We buy for a group of public hospitals, whose porters wheel used surgical instruments to the sterile supply department all day. We ask for tenders for a driverless delivery robot to take over those runs.

1. Quantity: 200 robots a year.
2. Load: two of our attached-lid totes, 650 × 435 × 355 mm each, with 75 kg of goods in all. Either tote must open without the other being moved.
3. Speed 1.5 m/s. Ten hours' work on a charge. It charges itself, and also from a lead.
4. Loaded, it climbs 5% ramps and crosses 15 mm sills. It holds on a ramp without power.
5. Base and load deck stay within 1,000 × 650 mm, and 1,650 mm high with lids shut. The operator's screen and controls may stand out at one end. It turns on the spot in a 1,500 mm corridor, screen included.
6. Mass without goods: at most 120 kg.
7. Safety to ISO 3691-4, with people detected at performance level d. It stops within 1 m from full speed. An emergency stop is in reach from each end and each side.
8. One porter can free a dead robot and push it away.
9. Beds bump it: a push of 250 N on the lower edge beside a wheel must not bring the cover onto that wheel.
10. It works indoors on dry floors. The load surfaces are wiped with disinfectant daily, and spills must stay out of the electrics.
11. The load deck must come off. Our other decks bolt down with four M10 screws on 620 × 410 mm.
12. Price aim: 22,000 euros each.
13. We expect a maker with machining, sheet-metal work, welding, painting, electrical assembly and testing, and with suppliers of castings, forgings, mouldings, extrusions, plastics, rubber, springs, circuit boards and cable sets.

## Design

**What 75 kg on a 5% ramp asks for**

1. I size the running gear for 183 kg: 75 kg of goods and, by my estimate from the pieces, 108 kg of robot, rack and totes.
2. The ramp takes 90 N, a start at 0.5 m/s² 92 N and rolling at 1.5% 27 N. That is 209 N, or 10.5 N m on each 200 mm wheel.
3. At 1.5 m/s the wheels turn at 143 rpm. A 0.8 N m motor with a 20:1 planetary gearbox at 94% gives 15 N m, and turns at 2,860 of its 3,000 rpm. Peak torque is 30 N m.

**Turning in the corridor, and keeping grip on a sill**

4. The two drive wheels stand in the middle of the length, with a swivel caster near each corner. With the drive axle 100 mm from one end of a 900 mm base, the far corner would sweep a circle of about 1,700 mm, too wide for the corridor.
5. A rigid frame on six wheels fails at the sill. A 15 mm rise under the front casters would lift the middle by 8 mm, and the drive wheels would hang. So each side has a bogie arm that carries drive wheel and front caster. It pivots 130 mm ahead of the wheel and 160 mm behind the trailing caster's contact.
6. The wheel thus takes 160/290, or 55%, of its pivot's load, full or empty. Sprung drive wheels would press equally hard whatever the payload. A 15 mm sill swings the arms by about 2.2° one way and 3.9° the other; rubber buffers stop them at 4° and 6°.
7. The arms are 8 mm S355 plate. The pivot shaft's journals are 19.92 mm in diameter: 411 N on the wheel, 55 mm outside the shoulder, and 278 N on the caster, 8 mm outside it, give 25 N m and 32 MPa.
8. Each wheel runs on its own pair of 6005 bearings, so the gearbox shaft is largely spared the wheel's load. The dished hub brings the tyre's middle to 9 mm from the outer bearing's centre.

**Two totes that both open**

9. Side by side, the totes need 870 × 650 mm, which leaves no width for a rim. Stacked directly, the lower one cannot be opened. So there are two trays, one above the other.
10. The lower tote's half-lid reaches 1,088 mm as it swings upright; the upper tray's underside is at 1,092 mm.
11. Two stainless hoops, 32 × 1.5 mm tube, carry the upper tray and serve as handles. The tray frames are 30 × 2 mm aluminium tube: 4.4 kg of tube in both, against 12.9 kg in steel, and half of it is high up.
12. The rack bolts to four M10 mounts on the required pattern. Their conical mouths centre it.

**Seeing people, and stopping**

13. Two 270° safety scanners hang in opposite corners of a slot 272 to 322 mm high, and together look all round. At a height of 200 mm the rear one would run into a caster's leg. The price is a plane at about 300 mm that passes over a person on the floor, so four safety sonars, 185 mm high, watch both ends.
14. The controlled stop at 1.5 m/s² takes 1.5²/(2 × 1.5) = 0.75 m.
15. Spring-applied brakes hold 12 N m a wheel, or 240 N against the ramp's 90 N. A quarter-turn knob in the front lifts both through Bowden cables.
16. One emergency stop is under the front of the upper tray; two more lie in its rear right and front left corners.

**Bodywork for 200 a year at the price aim**

17. Large covers and trays are vacuum-formed ABS. An injection tool for a cover 888 mm long would be paid off by only 200 covers a year. Side skirts, smoked windows and light diffusers are laser-cut and bent hot.
18. Behind each side skirt an aluminium guard keeps it off the tyre. Its lower strip, 314 mm between gussets, has a section modulus of 139 mm³. A push of 250 N gives 141 MPa, where 5052-H32 yields at about 160 MPa at the least, and 1.3 mm, with 12.5 mm to the tyre.
19. The frame is welded mainly from S235 tube and 3 mm sheet, with a belly pan 50 mm above the floor.

**Power and cables**

20. The battery holds 24 V × 80 Ah = 1,920 Wh, for a mean draw of about 143 W. It is 230 mm high, and rises between the long rails behind the electronics shelf. At 20 A it charges in about four hours, through dock contacts 52 mm up in front or a socket at the rear.
21. Looms run in saddles beside the long rails. Most of the bogies' cables cross just above the pivot shaft, where their length hardly changes. The rack's three leads end in differently keyed plugs, reached through a hatch in the lower tray.

**Bought:** gearmotors with brakes and encoders, casters, bearings, bushes, battery, scanners, sonars, controllers, computer, tablet, stops, totes and fasteners.

**Making**

- Tubes: sawn and drilled. Steel frames are MIG-welded and coated, tray frames TIG-welded.
- Sheet and plate: laser-cut, and bent where needed. The board guard is punched. Battery box and lid are higher than they are wide, too deep for a press brake, so their sides are folded round a block.
- Shafts, hubs, housings, spacers, sleeves and mounts: turned. The mounts are finished together after welding, to hold their pattern.
- Hoops: bent over a mandrel. Post collars and contact block: milled.
- Tyres: cured on their hubs. Bumper: sawn from profile. Battery pad: die-cut.
- Covers, end skirts, tray shells and liners: vacuum-formed, then routed.

**Assembly and service**

1. Weld and coat the frame; set the rivet nuts; fit breakers and panel devices.
2. Build each hub bearing and bogie, slide the bogies on the pivot shaft, then fit guards and rear casters.
3. Fit scanners, antennas, motor controller, battery, DIN rails and electronics shelf, and lay the cables.
4. Hang skirts and lights, and lower the top cover.
5. Build the rack on a bench, bolt it down at 47 N m, plug it in and close the hatch.
6. Fit tablet and stop box, and set the totes in.

The breakers are reached behind the front skirt and dock plate. Battery and electronics lie under the top cover, which lifts only once the rack is off. That keeps the base low and closed; whether it suits the hospitals' technicians has to be asked.

**Check against the brief**

- 200 a year: met by the choice of processes; no made piece needs an injection or die-casting tool.
- Totes and 75 kg: to be tested. By the sizes each tote opens in its place, but the lower lids pass the screw heads under the upper tray by less than 3 mm. The loaded tray's sag and its collars' grip have to be worked out. The upper tote stands at 1,128 mm, so heavy goods belong below.
- Speed: met on level floor, 1.5 m/s; elsewhere the computer keeps to 1 m/s, which the buyer has yet to agree.
- Ten hours: met in steady driving with a new pack, by calculation; to be tested on real routes. Electronics and lights are rated at about 80 W, without the contactors' coils and the motor controller's logic. Rolling takes 27 N × 1.5 m/s = 40 W, so ten hours ask for 1,200 Wh before losses, and about 1,430 Wh if the drives lose a quarter and the converters a tenth. A pack of 40 Ah, or 960 Wh, would last under seven hours; the 1,920 Wh leave a quarter for coils, logic, ageing, starts and ramps.
- Charging by dock and lead: met on the robot; the docking station and chargers are not part of this design, and must be chosen before release.
- Ramp: met, 10.5 of 15 N m; the brakes hold 240 N against 90 N.
- Sills: to be tested. The front casters bear about 556 N, and on the sill's edge their lever grows from 290 to 331 mm. They need 556 × 290/331 × tan 40.5° = 416 N, or 21 N m a wheel, which the motors have at their peak, but also friction near 0.5. Climbed slowly, the edge asks for about 0.6 under the drive wheels themselves.
- Size: met, 903 × 590 mm of 1,000 × 650 mm, and 1,500 of 1,650 mm high.
- Turning: met. However the tablet is set, it stays within 414 + 238 = 652 mm of the centre, a circle of 1,304 mm in the 1,500 mm corridor. It does stand ahead of the front skirt and can be knocked, which its mount must be shown to survive.
- Mass: met, about 108 kg estimated, of at most 120 kg.
- ISO 3691-4 and level d: missed at the sides; the rest is to be tested, above all the high scan plane. Turning on the spot swings the corners over floor that no safety sonar watches, so the sides need safety sonars too; their places and a second evaluation unit have to be worked out.
- Stopping: to be tested. Braking takes 0.75 m on a dry floor, which leaves 0.17 s for the safety circuit to react; its parts' delays must be added up. Down the ramp it needs friction of about 0.44, so a wet ramp calls for less speed. The brakes alone slow the loaded robot there by (240 + 27 − 90)/183 = 0.97 m/s², and from full speed would take 1.16 m. So the computer drives faster than 1 m/s only where its map marks the floor as level; from 1 m/s the brakes take 0.52 m. No safety device enforces that limit yet; how one can is to be worked out.
- Stability: to be tested. With only the upper tote filled, brakes of 16 N m a wheel could by themselves lift the rear casters until the buffers catch the body. So they have 12 N m, which with rolling still stops the loaded robot at (240 + 27)/183 = 1.5 m/s² on the level, in under 0.8 m; tests must show that these casters then stay down. Sideways it tips at an estimated 16°.
- Emergency stops: met by position, as the rear right one serves both the rear and the right side; reach past handles and open lids is to be tested.
- Freeing a dead robot: to be tested. The release unit must be built to order. Rolling takes 27 N on the level; the gearboxes' drag comes on top and must be measured.
- Side push: to be tested. The guard's lower strip holds by calculation, but its gussets meet the pan more than 110 mm above the push, which therefore also twists the feet under the ledge. Feet, screws and ledge must be calculated for that before release.
- Wiping and spills: to be tested. Plugs and seals close the liners' floors; ABS must be tried with the hospitals' disinfectant.
- Deck pattern: met, four M10 on 620 × 410 mm, and the rack comes off with them. All three emergency stops go with it, so other decks need their own.
- Price: not costed; made and bought parts must be priced before the tender. Formed covers, bent sheet, stock tube and bought drives serve it.

**Open points**

Not yet in the model that follows:

- Safety sonars for the sides, with their evaluation unit: no release without them.

design.py (build123d, millimetres) builds the pieces and their assembly, and ends with product, the parts list, where each made piece names the folder of its shop programs. Its other words: bodies: what moves as one, the first standing still; joins: how the copies of a body hold; joints: a tree, each at 0 in the pose drawn; stops: copies that meet at the end of a range; couples: gears, screws, belts and cables; rolls: how it runs on the floor; cables: drawn only; order: each copy with the way it comes from, and how far; show: about six seconds of the product at work; along: threaded on before the wire is fixed; carries: the load of its use; yearly: how many are made in a year; spec: the ratings, loads, sizes and flows of such a product; drives: what moves each axis; tools: tool points with their payload. Part 1 of 4:

FILE: design.py
"""Hospital delivery robot: a differential-drive base on two bogies, with a two-tier tote rack.

X is forward, Y left, Z up; the origin lies on the floor between the drive wheels.
"""
from math import cos, radians, sin, tan

from build123d import *


# Skirts, light band and top cover
BASE_L, BASE_W, CORNER_R = 890, 580, 45
SKIN = 3  # ABS and acrylic sheet
SEAM = 1
SKIRT_TOP, SKIRT_EDGE_R, SKIRT_FLANGE = 269, 9, 30
SIDE_L = BASE_L - 2 * CORNER_R - 2 * SEAM
SIDE_BOTTOM, ARCH_Z, ARCH_X, ARCH_FOOT_X = 110, 168, 304, 236
END_BOTTOM, END_FLAT_Y, END_SKIRT_WALL = 144, 225, 2.7  # the end skirts thin as they are formed
WINDOW_TOP_X, WINDOW_FOOT_X, WINDOW_BOTTOM, WINDOW_KNEE = 188, 151, 230, 258
DOCK_TOP_Y, DOCK_FOOT_Y, DOCK_BOTTOM, DOCK_NOTCH_Y, DOCK_NOTCH_Z = 198, 124, 40, 99, 68
DOCK_SCREWS = [(s * y, z) for s in (1, -1) for y, z in ((141, 125), (110, 115))]
BAND_SCREW_IN = 21  # from the outer face
WINDOW_SCREWS_X, SKIRT_SCREWS_X, CORNER_SCREW_X, END_SCREWS_Y = (-120, 120), (-215, 215), 315, (-185, 0, 185)
BAND_IN, BAND_WALL_IN = 10, 85
BAND_SIDE_WALL, BAND_END_WALL, BAND_END_WALL_IN = 590, 290, 61  # lengths of the diffusers' upstands; those at the ends leave 29 before the terminals
BAND_ROOF_Z, BAND_ROOF_IN, BAND_WING_W, BAND_RELIEF = 328, 32, 20, 3  # the roof lies behind the top cover's rim
STRIP_IN, SIDE_STRIP, END_STRIP = 40, (-290, 385), (-260, 140)  # LED strips: from the outer face, and their ends, at a scanner and in the free corner
BUTTONS, BUTTON_D, BUTTON_BEZEL, BUTTON_L, BUTTON_ROOM_D = [(-28, -100), (-28, -128)], 16, (18, 5), 22, 20  # scanner reset and power, in the slot's floor at the rear
COVER_BOTTOM, COVER_TOP, COVER_DRAFT, COVER_EDGE_R, COVER_INSET = 322, 444, 3, 8, 1
COVER_MOUNT_HOLE, COVER_PORT_AT, COVER_PORT, PORT_R = 31, (326, -250), (190, 44), 16  # the mounts locate the cover
WHEEL_GUARD_W, WHEEL_GUARD_IN, WHEEL_GUARD_Z, WHEEL_GUARD_LIP = 316, SKIN + 0.5, (114, 250), 16  # backs the side skirt beside the drive wheel
WHEEL_GUARD_WINDOW, WHEEL_GUARD_WINDOW_Z, WHEEL_GUARD_WINDOW_PITCH = (120, 70), 185, 146
WHEEL_GUARD_KNEES, WHEEL_GUARD_FOOT, WHEEL_GUARD_FOOT_X = [(-22, 120), (-58, 206)], (48, 26), -64  # its gussets pass over the bogie's weights
WHEEL_GUARD_SCREWS = [(WHEEL_GUARD_FOOT_X + x, y) for x in (-12, 12) for y in (-172, 172)]

# Devices in the faces, as (y, z) seen from outside
SONAR_D, SONAR_PITCH, SONAR_SCREWS = 20, 32, [(0, -10), (0, 10)]
END_SONARS = [(-110, 185), (110, 185)]
SIDE_SONARS = [(-238, 226), (238, 226)]
ISOLATOR_AT, ISOLATOR_D, ISOLATOR_SCREWS = (-188, 196), 60, [(-38, 0), (38, 0)]
CHARGE_AT, CHARGE_W, CHARGE_SCREWS = (0, 178), 46, [(-31, 0), (31, 0)]
SERVICE_AT, SERVICE_PORT, SERVICE_SCREWS = (0, 222), (24, 8), [(-19, 0), (19, 0)]
CHARGE_LAMP_AT, CHARGE_LAMP, CHARGE_LAMP_SCREWS = (0, 239), (18, 8), [(-15, 0), (15, 0)]
LAMPS_AT, LAMP_PITCH, LAMP_D, LAMP_LEAD_AT = (190, 252), 34, 8, (205, 245)
CAMERA_AT, CAMERA, CAMERA_WINDOW, CAMERA_OUT, CAMERA_TILT = (0, 200), (90, 25, 25), (94, 32), 4, 10  # it sees the floor from 0.6 m and the upper tote's height from 1.6 m
CAMERA_BRACKET, CAMERA_BRACKET_SCREWS, CAMERA_SCREWS = (76, 26, 36), [(-30, 28), (30, 28)], [(-22.5, 0), (22.5, 0)]  # width, length of its shelf, top of its leg
RELEASE_AT, RELEASE, RELEASE_D, RELEASE_SCREWS = (-80, 228), (58, 44, 32), 40, [(-25, 0), (25, 0)]  # the brakes' hand release, in the front
DRUM_D, DRUM_END, DRUM_GROOVES, DRUM_WIRE_R = 16, 28, (19, 26), 5.5  # on its knob, with depths behind the panel; the wires wind into the grooves
BAR, BAR_R, BAR_Z, BUMPER_T = (190, 28, 10), 3, 52, 15  # front contact block and rear bumper, which stands 8 beyond the skirt
CONTACT, CONTACT_Y, CONTACT_SUNK, CONTACT_SCREW_PITCH, BAR_SCREW_Y = (60, 18, 6), 40, 4, 36, 86
TERMINAL_D, TERMINAL_L, LUG_T, LUG_L, LUG_BARREL_D, DISC_WASHER = 10, 13, 1, 17, 6, (9, 4.3, 1)  # each contact's terminal

# Chassis frame
TUBE, TUBE_WALL, TUBE_R, TOP_TUBE_H, VENT_D = 30, 2, 3, 20, 4
PLATE = 3  # steel sheet, bent at a radius of one thickness
EDGE_BREAK = 0.3  # on the cut edges of pan, end panels and bogie arms that a hand meets under the skirts
LEDGE_TOP = SKIRT_TOP - SKIN
RAIL_TOP = LEDGE_TOP - PLATE
RAIL_Y, RAIL_L, CROSS_X, UPRIGHT_X = 157, 860, 310, 265
FRAME_TOP = COVER_TOP - SKIN
UPRIGHT_L = FRAME_TOP - TOP_TUBE_H - RAIL_TOP
CROSS_L = 2 * RAIL_Y - TUBE
MOUNT_X, MOUNT_Y, MOUNT_D, MOUNT_HEAD_D, MOUNT_HEAD_H, MOUNT_CONE_D = 310, 205, 20, 28, 11, 18  # top module: 4 x M10 on 620 x 410
TOP_RAIL_L, TOP_CROSS_L = 2 * MOUNT_X - TUBE, 2 * MOUNT_Y + 34
DRIVER_HOLE_D = 12  # through the top tubes, over each screw that lies under them
PANEL_IN = 7  # outer face of the device panels, from the skirt's outer face
LEDGE_IN = PANEL_IN + 2 * PLATE
LEDGE_SPLIT_X, SIDE_LEDGE_W, LEDGE_TAB_PITCH, LEDGE_TAB_W, LEDGE_LAP = 285, 45, 170, 36, 12
PANEL_Y, PANEL_KNEE, PANEL_FOOT, PANEL_HEM_R = 235, (196, 156), (112, 38), 5
PAN_L, PAN_Z, PAN_TOP, PAN_Y = 430, 50, 255, RAIL_Y + TUBE / 2 + PLATE
PAN_GATE_W, PAN_GATE_TOP, PAN_GATE_R, PAN_WINDOW, PAN_WINDOW_Z, PAN_WINDOWS_X = 86, 158, 20, (104, 46), 202, (-125, 0)
LEG_T, LEG_FOOT, LEG_HEAD, LEG_TOP = 8, 52, 76, 250
STAY_ROOT_Y, STAY_FORK_X, STAY_TIP_Y = 20, 30, (68, 80)
PANEL_WINDOW, PANEL_WINDOW_Z = (180, 62), 112
BREAKER_WINDOW, BREAKER_WINDOW_Z = (130, 92), 128  # in the front panel, before the breakers' levers and both rows of terminals

# Wheels and casters
WHEEL_D, WHEEL_W, TRACK, RIM_D, RIM_BORE, TYRE_EDGE_R = 200, 46, 470, 156, 140, 6
HUB_CHAMFER = 0.5  # on the rim's two mouths
AXLE_Z = WHEEL_D / 2
CASTER_X, CASTER_Y, CASTER_D, CASTER_W, CASTER_TRAIL, CASTER_H = 330, 188, 125, 40, 40, 157
CASTER_PLATE, CASTER_HOLES, CASTER_SEAT = (100, 80, 4), (80, 60), (104, 84)  # stock plate caster, holes on 80 x 60

# Bogies and drives, as (x, height above the axle)
ARM_T = 8
ARM_OUT = CASTER_Y + ARM_T / 2  # the arm's outer face, from which the drive's parts are measured
SEAT_TOP = CASTER_H + ARM_T - AXLE_Z
ARM_OUTLINE = [(-208, -12), (-90, -20), (-45, -49), (45, -49), (150, -32), (290, 50), (378, 50), (378, 85), (290, 104), (110, 92), (60, 72), (-208, 72)]
ARM_WINDOWS = [[(66, -24), (140, -14), (140, 22), (66, 22)], [(175, 14), (245, 55), (245, 82), (175, 76)]]
PIVOT_X, PIVOT_UP = 130, 60  # the drive wheels bear 46 % of the loaded robot, and the rear casters stay down when it brakes
PIVOT_Z = AXLE_Z + PIVOT_UP
BOGIE_RANGE = (-4, 6)  # the drive wheel drops and rises; a 20 sill takes -2.9 and 5.2
SHAFT_D, JOURNAL_D, PIVOT_TUBE_D, PIVOT_TUBE_L, PIVOT_TUBE_Y = 28, 20, 34, 36, 182
BUSH_D, BUSH_L, BUSH_FLANGE_D, BUSH_FLANGE_T, END_FLOAT = 23, 15, 30, 1.5, 0.2
SHOULDER_Y = PIVOT_TUBE_Y - BUSH_FLANGE_T - END_FLOAT
SHAFT_END_Y = PIVOT_TUBE_Y + PIVOT_TUBE_L + BUSH_FLANGE_T + END_FLOAT
SHAFT_TAP_L, SHAFT_DRILL_L = 18, 23
BUFFER_AT, BUFFER_D, BUFFER_CORE_D, BUFFER_L, BUFFER_SLOT_W = (-115, 30), 20, 12, 20, 24
WEIGHT, WEIGHT_AT, WEIGHT_COUNT, WEIGHT_SCREW_PITCH = (66, 74, 6), (-173, 30), 5, 44
GEARBOX_D, GEARBOX_L, GEARBOX_PILOT, GEARBOX_PCD, OUTPUT_D, OUTPUT_L = 60, 78, 50, 70, 16, 36  # 60 frame planetary gearbox
KEY_W, KEY_L, KEYWAY_TO = 5, 25, 10.3  # DIN 6885 key on a 16 shaft
MOTOR_W, MOTOR_L, MOTOR_FLANGE_T, MOTOR_PCD, MOTOR_SHAFT_D, MOTOR_SHAFT_L = 60, 60, 8, 70, 14, 28  # 60 frame servo motor
MOTOR_KEY_L, MOTOR_KEYWAY_TO = 20, 9.3  # DIN 6885 key on a 14 shaft
BRAKE_D, BRAKE_L, BRAKE_DISC, BRAKE_DISC_Z, BRAKE_BOX = 58, 28, (44, 3), -9, (16, 8)  # spring-applied, between motor and encoder
LEVER_Z, LEVER_W, LEVER_T, LEVER_PIN_D, LEVER_PULL, LEVER_TOP, LEVER_SWING = -22, 10, 3, 5, 50, 56, 10  # its release lever; the wire pulls so far from the axis
SHEATH_D, WIRE_D, WIRE_HOLE_D, BOWDEN_R, KNOB_TURN = 5, 1.5, 2, 40, 90
ENCODER_D, ENCODER_L, ENCODER_SOCKET_PITCH, GEAR_RATIO = 48, 14, 14, 20
BEARING_BORE, BEARING_D, BEARING_W, BEARINGS_Z = 25, 47, 12, (3, 28)  # 6005
HOUSING_FLANGE_D, HOUSING_FLANGE_T, HOUSING_PCD, HOUSING_D, HOUSING_L, HOUSING_LIP_D, SPIGOT_L = 94, 8, 80, 58, 43, 42, 2.5
BORE_CLIP, SHAFT_CLIP = (49.5, 1.75), (23.9, 1.2)  # groove diameter and ring thickness: DIN 472 47 and DIN 471 25
AXLE_END, AXLE_SHOULDER_D, AXLE_FLANGE_D, AXLE_FLANGE_Z, AXLE_FLANGE_T, AXLE_PILOT_D, AXLE_PILOT_L, AXLE_RELIEF_D = -1, 31, 64, 44, 8, 30, 5, 22
WHEEL_PCD, WHEEL_SCREWS, WEB_T, RING_D, RING_BORE, RING_T = 48, 6, 6, 134, 16, 3
WEB_Z = ARM_OUT + AXLE_FLANGE_Z + AXLE_FLANGE_T - TRACK / 2  # the hub's web, from the wheel's middle plane
FIT = 0.03  # taken off a pilot or a keyed shaft
JOURNAL_FIT = 0.08  # taken off a bogie's journal, which runs free in its bushes once these are pressed in
BEARING_GRIP, PLASTIC_GRIP = 0.01, 0.06  # interference of the bearings (k5 and M7), and of bushes and plugs

# Corner brackets, measured outward along the diagonal from the scanner's centre
SCANNER_X, SCANNER_Y, SCANNER_Z = 378, 227, SKIRT_TOP + SKIN + 3
SCANNER_W, SCANNER_BACK, SCANNER_H, SCANNER_HEAD = 102, 55, 80, (66, 78, 47)
SCANNER_SOCKETS, SCANNER_SOCKET_H = [(-20, -16), (-20, 16)], 10  # M12, for supply and safety outputs, and for Ethernet
BRACKET_W, BRACKET_NECK_W, BRACKET_NECK_H, BRACKET_FOOT = 70, 44, 14, 92
BRACKET_SCREWS = [(-79, -14), (-79, 14)]
SCANNER_SCREWS, SCANNER_ADJUST = [(y, z) for y in (-22, 22) for z in (64, 82)], 2  # above the ledge, in slots for levelling
DECK_Z, DECK_END, ANTENNA_AT, SMA_D = 100, -15, (-30, 17), 6.35

# The rack's connectors, which are plugged through a hatch in the lower tray
CONNECTORS_AT, CONNECTOR_PLATE, SOCKETS = (296, COVER_PORT_AT[1], 424), (116, 18), [(-40, 0), (0, 0), (40, 0)]  # the plate's length, and its edge from the sockets
SOCKET_KEYS, PANEL_HOLE_D, SOCKET_L, RACK_PLUG_H = {"A": 60, "B": 120, "C": 180}, 22, 20, 34  # angle between the two keys: modem, tablet and stop circuit
HATCH = (124, COVER_PORT[1])

# Battery, trays and electrics
ALU = 2  # aluminium sheet, bent at a radius of one thickness
FLOOR_Z = PAN_Z + PLATE
BATTERY_X, PACK, PAD, PAD_R, PAD_X, PAD_ROOM = -129, (150, 216, 230), (60, 190, 12), 5, -36, 8  # the pack rises between the long rails; its lid clears the electronics shelf by 2
BOX = (PACK[0] + 2 * ALU + 2, PACK[1] + 2, ALU + PACK[2] + PAD_ROOM)
BOX_TAB_W, BOX_TAB_PITCH, BOX_PLAY, LID_LAP = 30, 120, 0.3, 4
LID_Y, LID_FOOT_Y = BOX[1] / 2 + 1 + ALU, 134
LID_STUDS = [(x, y) for x in (-50, 50) for y in (-125, 125)]
PLUG, PLUG_X, PLUG_SCREWS, PLUG_SUNK, LEAD_HOLES, LEAD_HOLE_D = (50, 40, 22), 12, [(2, 0), (22, 0)], 6, [(62, -10), (62, 10)], 9
LEAD_SLOT_W, DATA_SOCKET_AT, DATA_SOCKET_H, DATA_HOLE_D, STRAP, STRAP_X = 5, (55, -60), 14, 20, (20, 150, 2), 6
CONTROLLER, CONTROLLER_X, CONTROLLER_STUDS, CONTROLLER_ROW_PITCH = (66, 130, 30), 180, [(x, y) for x in (-22, 22) for y in (-73, 73)], 36
DIN_RAIL_L, DIN_SCREWS_Y = 276, (-110, 110)  # EN 60715 top-hat rail, 35 x 7.5
BREAKER_RAIL_L, BREAKER_SCREWS_Y, BREAKER_Z, BREAKER_PLATE, BREAKER_PLATE_TOP = 120, (-35, 35), 130, (100, 140), 250
DIN_UNIT_L = 90
MAIN_BREAKER_Y, BREAKERS_Y = 27, (0, -18, -36)
DISTRIBUTOR_Y, SONAR_CONTROLLER_Y, CONTACTORS_Y, BRAKE_RELAY_Y = 76.5, 40.5, (0, -45), -81
CONVERTERS_Y, SAFETY_Y, DIODE_Y, CHARGE_FUSE_Y = (99, 63), 0, -63, -90
END_STOPS_Y = [(-104, 122), (-99.5, 99.5), (-50, 50)]  # on the rear, the front and the breakers' rail
SADDLE_WINDOW, SADDLE_WALL, SADDLE_FOOT, LEDGE_SADDLE_Y, RAIL_SADDLE_Y = 24, 2, 4.5, 187.5, 102.5
SHELF_X, SHELF_L, SHELF_W, SHELF_LIP, SHELF_EAR = 90, 270, 316, 16, 16
SHELF_SCREWS = [(x, y) for x in (-123, 123) for y in (-RAIL_Y, RAIL_Y)]
COMPUTER, COMPUTER_AT, COMPUTER_SCREWS = (115, 150, 50), (65, -60), [(x, y) for x in (-37.5, 37.5) for y in (-37.5, 37.5)]  # VESA 75
COMPUTER_SIDE_SOCKETS, COMPUTER_END_SOCKETS = [(x, z) for x in (-45, -25, -5) for z in (12, 26)], [(y, 20) for y in (-50, -25, 0, 25, 50)]
ROUTER, ROUTER_AT, ROUTER_SCREWS = (100, 85, 32), (70, 90), [(-35, 0), (35, 0)]
SPEAKER, SPEAKER_AT, SPEAKER_SCREWS = (70, 70, 34), (-75, 90), [(-26, 0), (26, 0)]
BOARD, BOARD_AT, STANDOFF_H = (100, 70, 1.6), (-70, -50), 8
BOARD_SCREWS = [(x, y) for x in (-45, 45) for y in (-30, 30)]
BOARD_PLUGS = {"supply": (40, 15), "sonars": (40, 0), "USB": (40, -15), "stop": (-40, 15), "lamps": (-40, 0), "band": (-40, -15)}
GUARD, GUARD_T, GUARD_FOOT, GUARD_HOLE_D, GUARD_PITCH, GUARD_HOLES = (66, 90, 52), 1, 16, 5, 9, (7, 8)  # it ends short of the board's plugs
GUARD_SCREWS = [(x, y) for x in (-22, 22) for y in (-54, 54)]
MODEM, MODEM_AT = (90, 55, 22), (165, -252)

# Rack
TRAY_L, TRAY_W, TRAY_H, TRAY_R, TRAY_DRAFT, TRAY_EDGE_R = 894, 590, 73, 38, 3, 7  # at the rim; formed over a raised tool
LOWER_TRAY_Z, UPPER_TRAY_Z = FRAME_TOP + MOUNT_HEAD_H - SKIN, 1092
TRAY_ZS = (LOWER_TRAY_Z, UPPER_TRAY_Z)
POST_X, POST_Y, POST_D, POST_WALL = 410, 258, 32, 1.5
HOOP_Z, HOOP_R, HOOP_FOOT_Z = 1254, 64, LOWER_TRAY_Z + SKIN + 1
POST_LEAD_Z, POST_LEAD_D = 1070, 14
COLLAR_W, COLLAR_H, COLLAR_R, COLLAR_BORE, COLLAR_LUG, COLLAR_SLIT = 44, TUBE - 1, 12, 32.4, 36, 3  # liner and shell bear on the tubes alone
PINCH_X, PINCH_COUNTERBORE = -23, (11, 6.5)
CROSS_BARS_X = (-200, 0, 200)
END_BAR_L, TRAY_RAIL_L, CROSS_BAR_L = 2 * POST_Y - COLLAR_W, 2 * POST_X - TUBE, 2 * MOUNT_Y - TUBE
BAR_AXIS_Z, LINER_Z = SKIN + TUBE / 2, SKIN + TUBE  # above a tray's underside
LINER_GAP, LINER_EDGE_R, LINER_RIM_R, PLUG_HOLE_D = 2, 7, 4, 22
SHELL_H = TRAY_H - SKIN - SEAM  # the liner's rim lies over the shell's
LINER_POST_HOLE, SHELL_POST_HOLE, POST_SEAL_D, POST_SEAL_H, POST_SEAL_GRIP = 35, 36, 42, 5, 1.4
SLEEVE_D, SLEEVE_SPIGOT_D, SLEEVE_SEAT_Z, SLEEVE_BORE, SLEEVE_NOSE = 24, 17, 20, 20.5, 2
SHELL_SCREWS = [(x, y) for x in (-120, 120) for y in (-MOUNT_Y, MOUNT_Y)]

# Tablet and emergency stops
TABLET, TABLET_OFFSET = (14, 250, 200), (33, -42, -65)  # its middle, from the ball
BALL_AT, BALL_D = (POST_X, -55, 991), 25
TABLET_YAW, TABLET_TILT, TABLET_ROLL, TABLET_SEAM_Z = 15, 10, 25, -22
TABLET_PLATE, TABLET_SCREWS = (4, 50, 108), [(y, z) for y in (-15, 15) for z in (-34, -72)]  # AMPS pattern, 30 x 38
BALL_SCREWS_Y = (-26, 26)
STOP_BOX, STOP_BOX_Y, STOP_SCREWS_Y = (50, 110, 60), 130, (-65, 65)
TRAY_STOP_X, TRAY_STOP, TRAY_STOP_SCREWS, TRAY_STOP_LEAD, MUSHROOM = 345, (64, 14), [(-24, 0), (24, 0)], (0, 22), (32, 32)  # in two opposite corners of the upper tray

# Totes: stock attached-lid containers
TOTE_L, TOTE_W, TOTE_H, TOTE_WALL, TOTE_R = 650, 435, 355, 3, 16
TOTE_FOOT, TOTE_WAIST, TOTE_WAIST_Z, TOTE_RIM_H = (575, 380), (606, 402), 200, 22
HINGE_R, HINGE_UP, HINGE_X, HINGE_W = 6, 8, (-270, -90, 90, 270), 30
TOTE_GRIP_W, TOTE_GRIP_DOWN, TOTE_GRIP_SAG = 120, 50, 11
LID_W, LID_RIB_PITCH, LID_FLANGE = TOTE_W / 2 + HINGE_R, 92, 40
LID_BAY, LID_BAYS_X, LID_TAB, LID_TABS_X = (70, 104, 30), (-210, -15, 180), (36, 50, 17), (-125, 70, 265)  # narrow side, wide side and depth
TOTE_PLACES = [(18, -8, -3), (20, -14, 2)]

CLEARANCE = {3: 3.4, 4: 4.5, 5: 5.5, 6: 6.6, 8: 9, 10: 11}
PITCH = {3: 0.5, 4: 0.7, 5: 0.8, 6: 1, 8: 1.25, 10: 1.5}
WIDE_HOLE = 5  # for M4, where a cover or tray lies on a weldment
RIVET_NUT_HOLE, RIVET_NUT_L, RIVET_NUT_SINK = {4: 6, 5: 7}, {4: 9.5, 5: 12}, 0.75
STUD_HOLE, CLINCH_D, CLINCH_HOLE = {4: 3.95, 5: 4.95}, 4.2, 4.15  # self-clinching studs, and M3 nuts and standoffs
BASE = (Align.CENTER, Align.CENTER, Align.MIN)
TOP = (Align.CENTER, Align.CENTER, Align.MAX)


# ---------------------------------------------------------------- features that many pieces share
def around(centre, offsets):
    return [(centre[0] + u, centre[1] + v) for u, v in offsets]


def grid(pitch_x, pitch_y):
    return [(sx * pitch_x / 2, sy * pitch_y / 2) for sx in (-1, 1) for sy in (-1, 1)]


def bolt_circle(diameter, count, start=0):
    return [(diameter / 2 * cos(radians(start + 360 * k / count)), diameter / 2 * sin(radians(start + 360 * k / count))) for k in range(count)]


def both_sides(half):
    """An outline from its right half."""
    return [*half, *[(-u, v) for u, v in reversed(half)]]


def holes(diameter, points, plane=Plane.XY, depth=None):
    """Holes in the piece that is being built, square to the plane; through all, or so deep to each side of it."""
    with Locations(*[plane.location * Pos(*p) for p in points]):
        Hole(diameter / 2, depth)


def rivet_holes(d, points, plane):
    """Countersunk seats for rivet nuts, in the wall whose face lies in the plane."""
    radius = RIVET_NUT_HOLE[d] / 2
    with Locations(*[plane.location * Pos(*p) for p in points]):
        CounterSinkHole(radius, radius + RIVET_NUT_SINK, PLATE, counter_sink_angle=90)


def outline(points, plane=Plane.XY, radius=0):
    with BuildSketch(plane) as sketch:
        Polygon(*points, align=None)
        if radius:
            fillet(sketch.vertices(), radius)
    return sketch.sketch


def rounded(size, radius, plane=Plane.XY, at=(0, 0)):
    with BuildSketch(plane) as sketch:
        with Locations(at):
            RectangleRounded(size[0], size[1], radius)
    return sketch.sketch


def folded(points, thickness, plane, radius=None):
    """The section of a bent sheet along its middle line; the inside radius is one thickness unless given."""
    with BuildSketch(plane) as section:
        with BuildLine():
            FilletPolyline(*points, radius=(radius or thickness) + thickness / 2)
        trace(line_width=thickness)
    return section.sketch


def turned(profile):
    """A body of revolution about Z from its (radius, z) outline."""
    with BuildPart() as body:
        revolve(outline(profile, Plane.XZ), Axis.Z)
    return body.part


def ring(outside, bore, height):
    with BuildPart() as body:
        Cylinder(outside / 2, height, align=BASE)
        Hole(bore / 2)
    return body.part


def box_tube(length, height=TUBE, radius=TUBE_R):
    """Square or rectangular tube along X, about its middle."""
    with BuildPart() as tube:
        with BuildSketch(Plane.YZ):
            if radius:
                RectangleRounded(TUBE, height, radius)
                RectangleRounded(TUBE - 2 * TUBE_WALL, height - 2 * TUBE_WALL, radius - TUBE_WALL, mode=Mode.SUBTRACT)
            else:
                Rectangle(TUBE, height)
                Rectangle(TUBE - 2 * TUBE_WALL, height - 2 * TUBE_WALL, mode=Mode.SUBTRACT)
        extrude(amount=length / 2, both=True)
    return tube.part


def drilled_tube(length, drillings, height=TUBE, radius=TUBE_R):
    """drillings: (diameter, points, wall); wall is 1 for the top, -1 for the bottom and 0 for both."""
    with BuildPart() as tube:
        add(box_tube(length, height, radius))
        for diameter, points, wall in drillings:
            if diameter == RIVET_NUT_HOLE[4]:
                rivet_holes(4, [(x, wall * y) for x, y in points], Plane((0, 0, wall * height / 2), x_dir=(1, 0, 0), z_dir=(0, 0, wall)))
            else:
                holes(diameter, points, Plane.XY.offset(wall * height / 2), 2 * TUBE_WALL if wall else None)
    return tube.part


def rounded_tub(length, width, radius, height, draft, edge_r):
    """A drafted block with its rim on z = 0 and its closed end, with rounded edges, at z = height."""
    with BuildPart() as block:
        extrude(rounded((length, width), radius), amount=abs(height), dir=(0, 0, height), taper=draft)
        fillet(block.edges().group_by(Axis.Z)[-1 if height > 0 else 0], edge_r)
    return block.part


def corner(sx, sy):
    """A corner bracket's place on the ledge, with its x pointing out along the diagonal."""
    return Plane((sx * SCANNER_X, sy * SCANNER_Y, LEDGE_TOP), x_dir=(sx, sy, 0), z_dir=(0, 0, 1)).location


def bracket_screws(sx, sy):
    return [tuple((corner(sx, sy) * Pos(*p)).position)[:2] for p in BRACKET_SCREWS]


# ---------------------------------------------------------------- chassis frame, one weldment
LONG_RAIL_DRILLING = [
    (RIVET_NUT_HOLE[4], [(SHELF_X + x, y - RAIL_Y) for x, y in SHELF_SCREWS if y > 0], 1),
    (11, [(x, y - RAIL_Y) for sx in (1, -1) for x, y in bracket_screws(sx, 1) if y < RAIL_Y + TUBE / 2], 1),  # clears a corner bracket's nut
]
RIGHT_RAIL_DRILLING = [(d, [(x, -y) for x, y in points], wall) for d, points, wall in LONG_RAIL_DRILLING]
CROSS_RAIL_DRILLING = [(RIVET_NUT_HOLE[4], [(y, 0) for y in DIN_SCREWS_Y], 1), (VENT_D, [(0, 0)], -1)]
TOP_RAIL_DRILLING = [(DRIVER_HOLE_D, [(SHELF_X + x, 0) for x, y in SHELF_SCREWS if y > 0], 0)]
TOP_CROSS_DRILLING = [
    (MOUNT_D, [(-MOUNT_Y, 0), (MOUNT_Y, 0)], 0),
    (DRIVER_HOLE_D, [(y, 0) for y in DIN_SCREWS_Y] + [(y, MOUNT_X - x) for s in (1, -1) for x, y in bracket_screws(1, s) if x < MOUNT_X + TUBE / 2], 0),
]
VENT_DRILLING = [(VENT_D, [(0, 0)], -1)]


def make_left_rail():
    return drilled_tube(RAIL_L, LONG_RAIL_DRILLING)


def make_right_rail():
    return drilled_tube(RAIL_L, RIGHT_RAIL_DRILLING)


def make_cross_rail():
    return drilled_tube(CROSS_L, CROSS_RAIL_DRILLING)


def make_upright():
    return drilled_tube(UPRIGHT_L, VENT_DRILLING)


def make_top_rail():
    return drilled_tube(TOP_RAIL_L, TOP_RAIL_DRILLING, TOP_TUBE_H)


def make_top_cross_rail():
    return drilled_tube(TOP_CROSS_L, TOP_CROSS_DRILLING, TOP_TUBE_H)


def make_module_mount():
    """Tapped M10, with a conical mouth that centres the rack's sleeve; the adapter rail stands on its head."""
    shank, head = MOUNT_D / 2 - 0.1, MOUNT_HEAD_D / 2
    return turned([(5, -TOP_TUBE_H), (shank - 0.5, -TOP_TUBE_H), (shank, 0.5 - TOP_TUBE_H), (shank, 0), (head, 0), (head, MOUNT_HEAD_H), (MOUNT_CONE_D / 2, MOUNT_HEAD_H), (5, MOUNT_HEAD_H + 5 - MOUNT_CONE_D / 2)])


PAN_STUDS = {5: around((BATTERY_X, 0), LID_STUDS), 4: around((CONTROLLER_X, 0), CONTROLLER_STUDS)}


def make_belly_pan():
    """A channel that hangs from the long rails; the gearmotors reach in through its gates. Its origin is on the floor."""
    side, floor = PAN_Y - PLATE / 2, PAN_Z + PLATE / 2
    with BuildPart() as pan:
        extrude(folded([(-side, PAN_TOP), (-side, floor), (side, floor), (side, PAN_TOP)], PLATE, Plane.YZ), amount=PAN_L / 2, both=True)
        for s in (1, -1):
            with BuildSketch(Plane.XZ.offset(s * PAN_Y)):
                with Locations((0, PAN_GATE_TOP - PAN_GATE_W)):
                    RectangleRounded(PAN_GATE_W, 2 * PAN_GATE_W, PAN_GATE_R)
                with Locations(*[(x, PAN_WINDOW_Z) for x in PAN_WINDOWS_X]):
                    RectangleRounded(*PAN_WINDOW, 12)
                with Locations((PIVOT_X, PIVOT_Z)):
                    Circle(SHAFT_D / 2 + 0.2)
                with Locations((BUFFER_AT[0], AXLE_Z + BUFFER_AT[1])):
                    Circle(CLEARANCE[8] / 2)
            extrude(amount=-s * 6 * PLATE, mode=Mode.SUBTRACT)
        for d, points in PAN_STUDS.items():
            holes(STUD_HOLE[d], points)
    return pan.part


def make_panel_stay():
    """A fork between the casters, which leads a knock on an end panel's foot into the pan's floor."""
    length = (BASE_L - PAN_L) / 2 - PANEL_IN - PLATE
    half = [(0, STAY_ROOT_Y), (length, STAY_TIP_Y[1]), (length, STAY_TIP_Y[0]), (STAY_FORK_X, 2)]
    with BuildPart() as stay:
        extrude(outline([*[(x, -y) for x, y in half], *reversed(half)]), amount=PLATE)
    return stay.part


def make_breaker_plate():
    """Hangs from the front cross rail, and holds the breakers behind the front panel's window; its origin is on their rail."""
    width, height = BREAKER_PLATE
    with BuildPart() as plate:
        extrude(rounded((height, width), 6, at=(BREAKER_Z - BREAKER_PLATE_TOP + height / 2, 0)), amount=PLATE)
        rivet_holes(4, [(0, y) for y in BREAKER_SCREWS_Y], Plane.XY.offset(PLATE))
    return plate.part


def device_flange(width, bottom):
    """A flange that is bent down from a ledge, PANEL_IN behind the skirt's face at x = 0."""
    middle, top = -PANEL_IN - PLATE / 2, LEDGE_TOP - PLATE / 2
    with BuildPart() as flange:
        extrude(folded([(-LEDGE_IN - 10, top), (middle, top), (middle, bottom)], PLATE, Plane.XZ), amount=width / 2, both=True)
    return flange.part


def sonar_cutouts(places):
    with BuildSketch() as cutouts:
        with Locations(*places):
            with GridLocations(SONAR_PITCH, 0, 2, 1):
                Circle(SONAR_D / 2 + 0.5)
            with Locations(*SONAR_SCREWS):
                Circle(CLEARANCE[3] / 2)
    return cutouts.sketch


SIDE_LEDGE_NUTS = [(-BAND_SCREW_IN, x) for x in WINDOW_SCREWS_X + SKIRT_SCREWS_X]


def make_side_ledge():
    """Carries a side skirt, its light, a wheel guard and two sonars; three tongues reach the long rail."""
    reach = BASE_W / 2 - RAIL_Y - TUBE / 2 + LEDGE_LAP
    with BuildPart() as ledge:
        with BuildSketch(Plane.XY.offset(RAIL_TOP)):
            with Locations((-LEDGE_IN, 0)):
                Rectangle(SIDE_LEDGE_W, 2 * LEDGE_SPLIT_X, align=(Align.MAX, Align.CENTER))
                with GridLocations(0, LEDGE_TAB_PITCH, 1, 3):
                    Rectangle(reach - LEDGE_IN, LEDGE_TAB_W, align=(Align.MAX, Align.CENTER))
        extrude(amount=PLATE)
        flange = device_flange(2 * SONAR_PITCH + 4, SIDE_SONARS[0][1] - 20)
        with Locations(*[(0, y) for y, z in SIDE_SONARS]):
            add(flange)
        extrude(Plane.YZ * sonar_cutouts(SIDE_SONARS), amount=-LEDGE_IN, mode=Mode.SUBTRACT)
        rivet_holes(4, SIDE_LEDGE_NUTS, Plane.XY.offset(LEDGE_TOP))
        holes(WIDE_HOLE, WHEEL_GUARD_SCREWS)
    return ledge.part


END_LEDGE_NUTS = [(-BAND_SCREW_IN, y) for y in END_SCREWS_Y] + [(CORNER_SCREW_X - BASE_L / 2, s * (BASE_W / 2 - BAND_SCREW_IN)) for s in (1, -1)]
END_BRACKET_NUTS = [(x - BASE_L / 2, y) for s in (1, -1) for x, y in bracket_screws(1, s)]
BAR_SCREWS = [(-BAR_SCREW_Y, BAR_Z), (BAR_SCREW_Y, BAR_Z)]


def end_panel(cutouts, nuts):
    """The ledge across one end, with the device panel bent down from it."""
    depth, half = BASE_L / 2 - LEDGE_SPLIT_X, BASE_W / 2 - LEDGE_IN
    with BuildPart() as panel:
        with BuildSketch(Plane.XY.offset(RAIL_TOP)) as ledge:
            Polygon((-depth, -half), (-LEDGE_IN, -half), (-LEDGE_IN, half), (-depth, half), align=None)
            fillet(ledge.vertices().group_by(Axis.X)[-1], CORNER_R - LEDGE_IN)
            with Locations((-depth, 0)):
                RectangleRounded(2 * (depth - BAND_WALL_IN), CROSS_L - 4, 10, mode=Mode.SUBTRACT)
        extrude(amount=PLATE)
        add(device_flange(2 * PANEL_Y, PANEL_FOOT[1]))
        with BuildSketch(Plane.YZ):
            Polygon(PANEL_FOOT, (PANEL_Y, PANEL_FOOT[1]), (PANEL_Y, PANEL_KNEE[1]), PANEL_KNEE, align=None)
            mirror(about=Plane.YZ)
            add(sonar_cutouts(END_SONARS))
            add(cutouts)
        extrude(amount=-LEDGE_IN, mode=Mode.SUBTRACT)
        hem = (PANEL_FOOT, PANEL_KNEE, (PANEL_Y, PANEL_KNEE[1]))
        fillet([e for e in panel.edges().filter_by(Axis.X) if (round(abs(e.center().Y)), round(e.center().Z)) in hem], PANEL_HEM_R)
        rivet_holes(4, nuts, Plane.YZ.offset(-PANEL_IN))
        rivet_holes(4, END_LEDGE_NUTS, Plane.XY.offset(LEDGE_TOP))
        rivet_holes(5, END_BRACKET_NUTS, Plane.XY.offset(LEDGE_TOP))
    return panel.part


def rear_openings():
    """What shows through the rear panel and the rear skirt."""
    with BuildSketch() as openings:
        with Locations(ISOLATOR_AT):
            Circle(ISOLATOR_D / 2 + 1)
        with Locations(CHARGE_AT):
            RectangleRounded(CHARGE_W + 2, CHARGE_W + 2, 9)
        with Locations(SERVICE_AT):
            SlotOverall(SERVICE_PORT[0] + 2, SERVICE_PORT[1] + 2)
        with Locations(CHARGE_LAMP_AT):
            SlotOverall(CHARGE_LAMP[0] + 2, CHARGE_LAMP[1] + 2)
    return openings.sketch


def front_openings():
    with BuildSketch() as openings:
        with Locations(CAMERA_AT):
            RectangleRounded(*CAMERA_WINDOW, 6)
        with Locations(RELEASE_AT):
            Circle(RELEASE_D / 2 + 1)
    return openings.sketch


REAR_SCREWS = around(ISOLATOR_AT, ISOLATOR_SCREWS) + around(CHARGE_AT, CHARGE_SCREWS) + around(SERVICE_AT, SERVICE_SCREWS) + around(CHARGE_LAMP_AT, CHARGE_LAMP_SCREWS)
FRONT_SCREWS = around(CAMERA_AT, CAMERA_BRACKET_SCREWS) + around(RELEASE_AT, RELEASE_SCREWS)


def make_rear_panel():
    with BuildSketch() as cutouts:
        add(rear_openings())
        with Locations(*REAR_SCREWS):
            Circle(CLEARANCE[3] / 2)
        with Locations(LAMP_LEAD_AT):
            Circle(5)
        with Locations((0, PANEL_WINDOW_Z)):
            RectangleRounded(*PANEL_WINDOW, 12)
    with BuildPart() as panel:
        add(end_panel(cutouts.sketch, DOCK_SCREWS))
        holes(BUTTON_D + 0.4, BUTTONS)
    return panel.part


def make_front_panel():
    with BuildSketch() as cutouts:
        add(front_openings())
        with Locations(*FRONT_SCREWS):
            Circle(CLEARANCE[3] / 2)
        with Locations((-CONTACT_Y, BAR_Z), (CONTACT_Y, BAR_Z)):
            SlotCenterToCenter(CONTACT_SCREW_PITCH, 16)
        with Locations((0, BREAKER_WINDOW_Z)):
            RectangleRounded(*BREAKER_WINDOW, 12)
    return end_panel(cutouts.sketch, DOCK_SCREWS + BAR_SCREWS)


def make_caster_leg():
    height = LEG_TOP - CASTER_H - ARM_T
    with BuildPart() as leg:
        extrude(outline(both_sides([(LEG_FOOT / 2, 0), (LEG_HEAD / 2, height - TUBE), (LEG_HEAD / 2, height)]), radius=3), amount=LEG_T)
    return leg.part


def make_caster_seat():
    with BuildPart() as seat:
        extrude(rounded(CASTER_SEAT, 10), amount=ARM_T)
        holes(8, grid(*CASTER_HOLES))
    return seat.part


def make_pivot_shaft():
    """Runs across the belly pan; a bogie swings on each journal. Both ends are tapped M8."""
    journal, end = (JOURNAL_D - JOURNAL_FIT) / 2, SHAFT_END_Y
    half = [(SHAFT_D / 2, SHOULDER_Y), (journal, SHOULDER_Y), (journal, end - 1), (journal - 1, end), (4, end), (4, end - SHAFT_TAP_L), (3.4, end - SHAFT_TAP_L), (3.4, end - SHAFT_DRILL_L), (0, end - SHAFT_DRILL_L - 3.4 / tan(radians(70)))]
    return turned([*half, *[(r, -z) for r, z in reversed(half)]])


# ---------------------------------------------------------------- bogies and drives; z points outward along the axle
GEARBOX_SCREWS = bolt_circle(GEARBOX_PCD, 4, 45)
HOUSING_SCREWS = bolt_circle(HOUSING_PCD, 4)
WEIGHT_SCREWS = [(0, -WEIGHT_SCREW_PITCH / 2), (0, WEIGHT_SCREW_PITCH / 2)]
HUB_SCREWS = bolt_circle(WHEEL_PCD, WHEEL_SCREWS)
GEARBOX_SINK_D = 11.4


def buffer_slot_ends():
    """Centres of the slot's ends, which the buffer meets at the ends of BOGIE_RANGE."""
    pivot = Vector(PIVOT_X, PIVOT_UP)
    lever = Vector(BUFFER_AT) - pivot
    spare = (BUFFER_SLOT_W - BUFFER_D) / 2 / lever.length / radians(1)
    return [pivot + lever.rotate(Axis.Z, angle) for angle in (BOGIE_RANGE[0] + spare, BOGIE_RANGE[1] - spare)]


def make_right_bogie_arm():
    """Carries gearmotor, drive wheel and front caster; its outer face is on z = 0."""
    with BuildPart() as arm:
        with BuildSketch():
            add(outline(ARM_OUTLINE, radius=6))
            for window in ARM_WINDOWS:
                add(outline(window, radius=6), mode=Mode.SUBTRACT)
            with Locations((CASTER_X, SEAT_TOP)):  # the caster's seat is welded into this corner
                Rectangle(*CASTER_SEAT, align=(Align.CENTER, Align.MAX), mode=Mode.SUBTRACT)
            one, other = buffer_slot_ends()
            SlotCenterPoint((one + other) / 2, one, BUFFER_SLOT_W, mode=Mode.SUBTRACT)
        extrude(amount=-ARM_T)
        holes(GEARBOX_PILOT, [(0, 0)])
        holes(PIVOT_TUBE_D + 0.4, [(PIVOT_X, PIVOT_UP)])
        holes(6, HOUSING_SCREWS)
        holes(8, around(WEIGHT_AT, WEIGHT_SCREWS))
        with Locations(*GEARBOX_SCREWS):
            CounterSinkHole(CLEARANCE[5] / 2, GEARBOX_SINK_D / 2, counter_sink_angle=90)
    return arm.part


def make_left_bogie_arm():
    with BuildPart() as arm:
        add(make_right_bogie_arm())
        mirror(about=Plane.XZ, mode=Mode.REPLACE)
    return arm.part


def make_pivot_tube():
    bore, outside = BUSH_D / 2, PIVOT_TUBE_D / 2
    return turned([(bore + 0.5, 0), (outside, 0), (outside, PIVOT_TUBE_L), (bore + 0.5, PIVOT_TUBE_L), (bore, PIVOT_TUBE_L - 0.5), (bore, 0.5)])


def make_weight_plate():
    with BuildPart() as plate:
        extrude(rounded(WEIGHT, 6), amount=WEIGHT[2])
        holes(CLEARANCE[8], WEIGHT_SCREWS)
    return plate.part


def make_bearing_housing():
    """Piloted in the arm's bore; both bearings go in from the spigot's side, against the lip."""
    spigot, seat, groove = (GEARBOX_PILOT - FIT) / 2, (BEARING_D - BEARING_GRIP) / 2, BORE_CLIP[0] / 2
    clip_z, lip_z = BEARINGS_Z[0] - BORE_CLIP[1] - 0.1, BEARINGS_Z[1] + BEARING_W
    with BuildPart() as housing:
        add(turned([
            (seat + 0.5, -SPIGOT_L), (spigot - 0.5, -SPIGOT_L), (spigot, 0.5 - SPIGOT_L), (spigot, 0), (HOUSING_FLANGE_D / 2, 0),
            (HOUSING_FLANGE_D / 2, HOUSING_FLANGE_T), (HOUSING_D / 2, HOUSING_FLANGE_T), (HOUSING_D / 2, HOUSING_L - 1), (HOUSING_D / 2 - 1, HOUSING_L),
            (HOUSING_LIP_D / 2, HOUSING_L), (HOUSING_LIP_D / 2, lip_z), (seat, lip_z),
            (seat, BEARINGS_Z[0]), (groove, BEARINGS_Z[0]), (groove, clip_z), (seat, clip_z), (seat, 0.5 - SPIGOT_L)]))
        holes(CLEARANCE[6], HOUSING_SCREWS)
    return housing.part


SPACER_D, SPACER_BORE, SPACER_L = BEARING_D - 0.2, HOUSING_LIP_D, BEARINGS_Z[1] - BEARINGS_Z[0] - BEARING_W


def make_bearing_spacer():
    return ring(SPACER_D, SPACER_BORE, SPACER_L)


def make_inner_spacer():
    """Backs the outboard bearing's inner ring while the axle is pressed in, so that no force goes through the balls."""
    bore, outside = BEARING_BORE / 2 + 0.1, AXLE_SHOULDER_D / 2
    return turned([(bore + 0.5, 0), (outside, 0), (outside, SPACER_L), (bore + 0.5, SPACER_L), (bore, SPACER_L - 0.5), (bore, 0.5)])


def make_wheel_axle():
    """Hollow, with a keyway for the gearbox's shaft and a flange for the wheel."""
    seat, pilot, groove = (BEARING_BORE + BEARING_GRIP) / 2, (AXLE_PILOT_D - FIT) / 2, SHAFT_CLIP[0] / 2
    clip_z, shoulder_z, face_z = BEARINGS_Z[0] - SHAFT_CLIP[1] - 0.1, BEARINGS_Z[1] + BEARING_W, AXLE_FLANGE_Z + AXLE_FLANGE_T
    with BuildPart() as axle:
        add(turned([
            (OUTPUT_D / 2 + 0.5, AXLE_END), (seat - 0.5, AXLE_END), (seat, AXLE_END + 0.5), (seat, clip_z), (groove, clip_z), (groove, BEARINGS_Z[0]), (seat, BEARINGS_Z[0]),
            (seat, shoulder_z), (AXLE_SHOULDER_D / 2, shoulder_z), (AXLE_SHOULDER_D / 2, AXLE_FLANGE_Z), (AXLE_FLANGE_D / 2, AXLE_FLANGE_Z), (AXLE_FLANGE_D / 2, face_z),
            (pilot, face_z), (pilot, face_z + AXLE_PILOT_L - 0.5), (pilot - 0.5, face_z + AXLE_PILOT_L), (AXLE_RELIEF_D / 2, face_z + AXLE_PILOT_L),
            (AXLE_RELIEF_D / 2, AXLE_FLANGE_Z), (OUTPUT_D / 2, AXLE_FLANGE_Z), (OUTPUT_D / 2, AXLE_END + 0.5)]))
        with Locations((0, 0, AXLE_END)):
            Box(KEYWAY_TO, KEY_W, AXLE_FLANGE_Z - AXLE_END, align=(Align.MIN, Align.CENTER, Align.MIN), mode=Mode.SUBTRACT)
        holes(6, HUB_SCREWS)
    return axle.part


def make_wheel_hub():
    """Dished, so that the tyre runs over the bearings."""
    half, bore = WHEEL_W / 2, AXLE_PILOT_D / 2
    with BuildPart() as hub:
        add(turned([(bore + 0.5, WEB_Z), (RIM_BORE / 2, WEB_Z), (RIM_BORE / 2, -half), (RIM_D / 2, -half), (RIM_D / 2, half), (RIM_BORE / 2, half), (RIM_BORE / 2, WEB_Z + WEB_T), (bore, WEB_Z + WEB_T), (bore, WEB_Z + 0.5)]))
        chamfer([hub.faces().sort_by(Axis.Z)[end].inner_wires()[0].edge() for end in (0, -1)], HUB_CHAMFER)
        holes(CLEARANCE[6], HUB_SCREWS)
    return hub.part


def make_tyre():
    with BuildPart() as tyre:
        Cylinder(WHEEL_D / 2, WHEEL_W)
        fillet(tyre.edges().filter_by(GeomType.CIRCLE), TYRE_EDGE_R)
        Hole(RIM_D / 2)
    return tyre.part


def make_wheel_ring():
    with BuildPart() as plate:
        add(ring(RING_D, RING_BORE, RING_T))
        holes(CLEARANCE[6], HUB_SCREWS)
    return plate.part


# ---------------------------------------------------------------- covers; a skirt's outer face is on x = 0, over an origin on the floor
def cover_form(wall=0):
    return rounded_tub(BASE_L - 2 * (COVER_INSET + wall), BASE_W - 2 * (COVER_INSET + wall), CORNER_R - wall, COVER_TOP - COVER_BOTTOM - wall, COVER_DRAFT, COVER_EDGE_R - wall)


def cover_openings():
    """For the module mounts and the rack's connectors; with a port at two corners, the cover fits either way round."""
    with BuildSketch() as openings:
        with Locations(*grid(2 * MOUNT_X, 2 * MOUNT_Y)):
            RectangleRounded(COVER_MOUNT_HOLE, COVER_MOUNT_HOLE, 5)
        with Locations(Vector(COVER_PORT_AT), -Vector(COVER_PORT_AT)):
            RectangleRounded(*COVER_PORT, PORT_R)
    return openings.sketch


def make_top_cover():
    with BuildPart() as cover:
        add(cover_form())
        add(cover_form(SKIN), mode=Mode.SUBTRACT)
        extrude(cover_openings(), amount=COVER_TOP, mode=Mode.SUBTRACT)
    return cover.part


def skirt_form(wall=0):
    """The body that the skirts enclose."""
    with BuildPart() as form:
        extrude(rounded((BASE_L - 2 * wall, BASE_W - 2 * wall), CORNER_R - wall, at=(-BASE_L / 2, 0)), amount=SKIRT_TOP - wall)
        fillet(form.edges().group_by(Axis.Z)[-1], SKIRT_EDGE_R - wall)
    return form.part


END_SKIRT_HEM = [(-BASE_W / 2, ARCH_Z), (-END_FLAT_Y, END_BOTTOM), (END_FLAT_Y, END_BOTTOM), (BASE_W / 2, ARCH_Z)]
END_SKIRT_HOLES = [(-BAND_SCREW_IN, y) for y in END_SCREWS_Y]

def end_skirt(openings):
    with BuildPart() as skirt:
        add(skirt_form(SKIN - END_SKIRT_WALL))
        add(skirt_form(SKIN), mode=Mode.SUBTRACT)
        with BuildSketch(Plane.YZ):
            Polygon(*END_SKIRT_HEM, (BASE_W / 2, SKIRT_TOP), (-BASE_W / 2, SKIRT_TOP), align=None)
            add(openings, mode=Mode.SUBTRACT)
        extrude(amount=-CORNER_R, mode=Mode.INTERSECT)
        holes(WIDE_HOLE, END_SKIRT_HOLES)
    return skirt.part


def rear_skirt_openings():
    with BuildSketch() as openings:
        add(rear_openings())
        with Locations(*END_SONARS), GridLocations(SONAR_PITCH, 0, 2, 1):
            Circle(SONAR_D / 2 + 0.5)
        with Locations(LAMPS_AT), GridLocations(LAMP_PITCH, 0, 3, 1):
            Circle(LAMP_D / 2 + 0.5)
    return openings.sketch


def front_skirt_openings():
    with BuildSketch() as openings:
        add(front_openings())
        with Locations(*END_SONARS), GridLocations(SONAR_PITCH, 0, 2, 1):
            Circle(SONAR_D / 2 + 0.5)
    return openings.sketch


BUTTON_NOTCH_X, BUTTON_NOTCH_Y = BUTTONS[0][0] + BUTTON_ROOM_D / 2, (BUTTONS[1][1] - BUTTON_ROOM_D / 2, BUTTONS[0][1] + BUTTON_ROOM_D / 2)


def make_rear_skirt():
    """A notch in its flange slides past the two buttons."""
    low, high = BUTTON_NOTCH_Y
    with BuildPart() as skirt:
        add(end_skirt(rear_skirt_openings()))
        with Locations((BUTTON_NOTCH_X, low, SKIRT_TOP)):
            Box(CORNER_R, high - low, 2 * SKIN, align=(Align.MAX, Align.MIN, Align.MAX), mode=Mode.SUBTRACT)
    return skirt.part


def make_front_skirt():
    return end_skirt(front_skirt_openings())


def side_section():
    top = SKIRT_TOP - SKIN / 2
    return folded([(-SKIRT_FLANGE, top), (-SKIN / 2, top), (-SKIN / 2, SIDE_BOTTOM)], SKIN, Plane.XZ, SKIRT_EDGE_R - SKIN)


def window_outline(gap=0):
    return outline(both_sides([(WINDOW_FOOT_X + gap, WINDOW_BOTTOM - gap), (WINDOW_TOP_X + gap, WINDOW_KNEE - gap), (WINDOW_TOP_X + gap, SKIRT_TOP + 1)]))


def make_side_skirt():
    with BuildPart() as skirt:
        extrude(side_section(), amount=SIDE_L / 2, both=True)
        with BuildSketch(Plane.YZ):
            Polygon(*both_sides([(ARCH_FOOT_X, SIDE_BOTTOM), (ARCH_X, ARCH_Z), (SIDE_L / 2, ARCH_Z), (SIDE_L / 2, SKIRT_TOP)]), align=None)
            add(window_outline(SEAM / 2), mode=Mode.SUBTRACT)
            with Locations(*SIDE_SONARS), GridLocations(SONAR_PITCH, 0, 2, 1):
                Circle(SONAR_D / 2 + 0.5, mode=Mode.SUBTRACT)
        extrude(amount=-SKIRT_FLANGE, mode=Mode.INTERSECT)
        holes(WIDE_HOLE, [(-BAND_SCREW_IN, y) for y in (*SKIRT_SCREWS_X, -CORNER_SCREW_X, CORNER_SCREW_X)])
    return skirt.part


def make_side_window():
    """Smoked acrylic, flush in the side skirt's notch."""
    with BuildPart() as window:
        extrude(side_section(), amount=SIDE_L / 2, both=True)
        extrude(Plane.YZ * window_outline(), amount=SKIRT_FLANGE, dir=(-1, 0, 0), mode=Mode.INTERSECT)
        holes(WIDE_HOLE, [(-BAND_SCREW_IN, y) for y in WINDOW_SCREWS_X])
    return window.part


WHEEL_GUARD_REACH = BASE_W / 2 - PAN_Y - 0.5


def make_wheel_guard():
    """Keeps the side skirt off the tyre: it hangs from the ledge by two feet, and its gussets lead a knock into the belly pan."""
    (low, high), (foot_l, foot_w) = WHEEL_GUARD_Z, WHEEL_GUARD_FOOT
    web, side, foot = -WHEEL_GUARD_IN - ALU / 2, (WHEEL_GUARD_W - ALU) / 2, RAIL_TOP - ALU / 2
    hem = WHEEL_GUARD_KNEES[0][1]
    gusset = [(0, hem), *WHEEL_GUARD_KNEES, (-WHEEL_GUARD_REACH, high - 22), (-WHEEL_GUARD_REACH, high), (0, high)]
    with BuildPart() as guard:
        extrude(folded([(-WHEEL_GUARD_REACH, -side), (web, -side), (web, side), (-WHEEL_GUARD_REACH, side)], ALU, Plane.XY.offset(hem)), amount=high - hem, dir=(0, 0, 1))
        extrude(outline(gusset, Plane.XZ), amount=WHEEL_GUARD_W, both=True, mode=Mode.INTERSECT)
        extrude(folded([(-WHEEL_GUARD_IN - WHEEL_GUARD_LIP, low + ALU / 2), (web, low + ALU / 2), (web, hem + ALU)], ALU, Plane.XZ), amount=side - 4 * ALU, both=True)
        for s in (1, -1):
            extrude(folded([(s * side, high - ALU), (s * side, foot), (s * (WHEEL_GUARD_W / 2 + foot_w), foot)], ALU, Plane.YZ.offset(WHEEL_GUARD_FOOT_X)), amount=foot_l / 2, both=True)
        with BuildSketch(Plane.YZ):
            with Locations((0, WHEEL_GUARD_WINDOW_Z)), GridLocations(WHEEL_GUARD_WINDOW_PITCH, 0, 2, 1):
                RectangleRounded(*WHEEL_GUARD_WINDOW, 12)
        extrude(amount=-WHEEL_GUARD_LIP, mode=Mode.SUBTRACT)
        rivet_holes(4, WHEEL_GUARD_SCREWS, Plane.XY.offset(RAIL_TOP))
    return guard.part


def make_dock_plate():
    with BuildPart() as plate:
        with BuildSketch(Plane.YZ) as face:
            Polygon(*both_sides([(DOCK_NOTCH_Y, DOCK_NOTCH_Z), (DOCK_NOTCH_Y, DOCK_BOTTOM), (DOCK_FOOT_Y, DOCK_BOTTOM), (DOCK_TOP_Y, END_BOTTOM - SEAM)]), align=None)
            fillet(face.vertices(), 2)
        extrude(amount=-SKIN)
        holes(CLEARANCE[4], DOCK_SCREWS, Plane.YZ)
    return plate.part


BAND_FLAT_IN = BAND_WALL_IN - 2 * SKIN
SIDE_BAND_SCREWS = [(-BAND_SCREW_IN, y) for y in (*WINDOW_SCREWS_X, *SKIRT_SCREWS_X, -CORNER_SCREW_X, CORNER_SCREW_X)]


def diffuser(length, corner_r, wall_length, wall_in, strip, screws):
    """The scanner slot's floor, inner wall and roof; it lies on a skirt's flange. The LED strip under the roof lights floor and wall evenly, and a wing carries it into the corner."""
    floor, wall, roof, flat_in = SKIRT_TOP + SKIN / 2, SKIN / 2 - wall_in, BAND_ROOF_Z + SKIN / 2, wall_in - 2 * SKIN
    with BuildPart() as band:
        with BuildSketch(Plane.XY.offset(SKIRT_TOP)) as flat:
            with Locations((-BAND_IN, 0)):
                Rectangle(BAND_FLAT_IN - BAND_IN, length, align=(Align.MAX, Align.CENTER))
            if corner_r:
                fillet(flat.vertices().group_by(Axis.X)[-1], corner_r)
            if flat_in < BAND_FLAT_IN:
                with Locations((BAND_RELIEF - flat_in, 0)):
                    Rectangle(BAND_FLAT_IN, wall_length + 2 * BAND_RELIEF, align=(Align.MAX, Align.CENTER), mode=Mode.SUBTRACT)
        extrude(amount=SKIN)
        extrude(folded([(10 - flat_in, floor), (wall, floor), (wall, roof), (-BAND_ROOF_IN, roof)], SKIN, Plane.XZ), amount=wall_length / 2, both=True)
        with Locations((-BAND_ROOF_IN, sum(strip) / 2, BAND_ROOF_Z)):
            Box(BAND_WING_W, strip[1] - strip[0] + 2 * SKIN, SKIN, align=(Align.MAX, Align.CENTER, Align.MIN))
        holes(WIDE_HOLE, screws)
    return band.part


def make_side_diffuser():
    return diffuser(BASE_L - 2 * BAND_FLAT_IN - SEAM, 0, BAND_SIDE_WALL, BAND_WALL_IN, SIDE_STRIP, SIDE_BAND_SCREWS)


def make_end_diffuser():
    return diffuser(BASE_W - 2 * BAND_IN, CORNER_R - BAND_IN, BAND_END_WALL, BAND_END_WALL_IN, END_STRIP, END_SKIRT_HOLES)


def make_rear_diffuser():
    """The two buttons lie flush in its floor."""
    with BuildPart() as band:
        add(make_end_diffuser())
        holes(BUTTON_ROOM_D, BUTTONS, Plane.XY.offset(SKIRT_TOP), 2 * SKIN)
    return band.part


def make_bumper():
    with BuildPart() as bar:
        extrude(rounded((BAR[1], BUMPER_T), BAR_R, Plane.YZ, (0, BUMPER_T / 2)), amount=BAR[0] / 2, both=True)
    return bar.part


CONTACT_SCREWS = [(-CONTACT_SCREW_PITCH / 2, 0), (CONTACT_SCREW_PITCH / 2, 0)]
CONTACT_PLACES = [(-CONTACT_Y, 0), (CONTACT_Y, 0)]
BAR_COUNTERBORE = (8, 4)


def contact_pockets():
    with BuildSketch() as pockets:
        with Locations(*CONTACT_PLACES):
            RectangleRounded(CONTACT[0] + 0.6, CONTACT[1] + 0.6, 4.3)
    return pockets.sketch
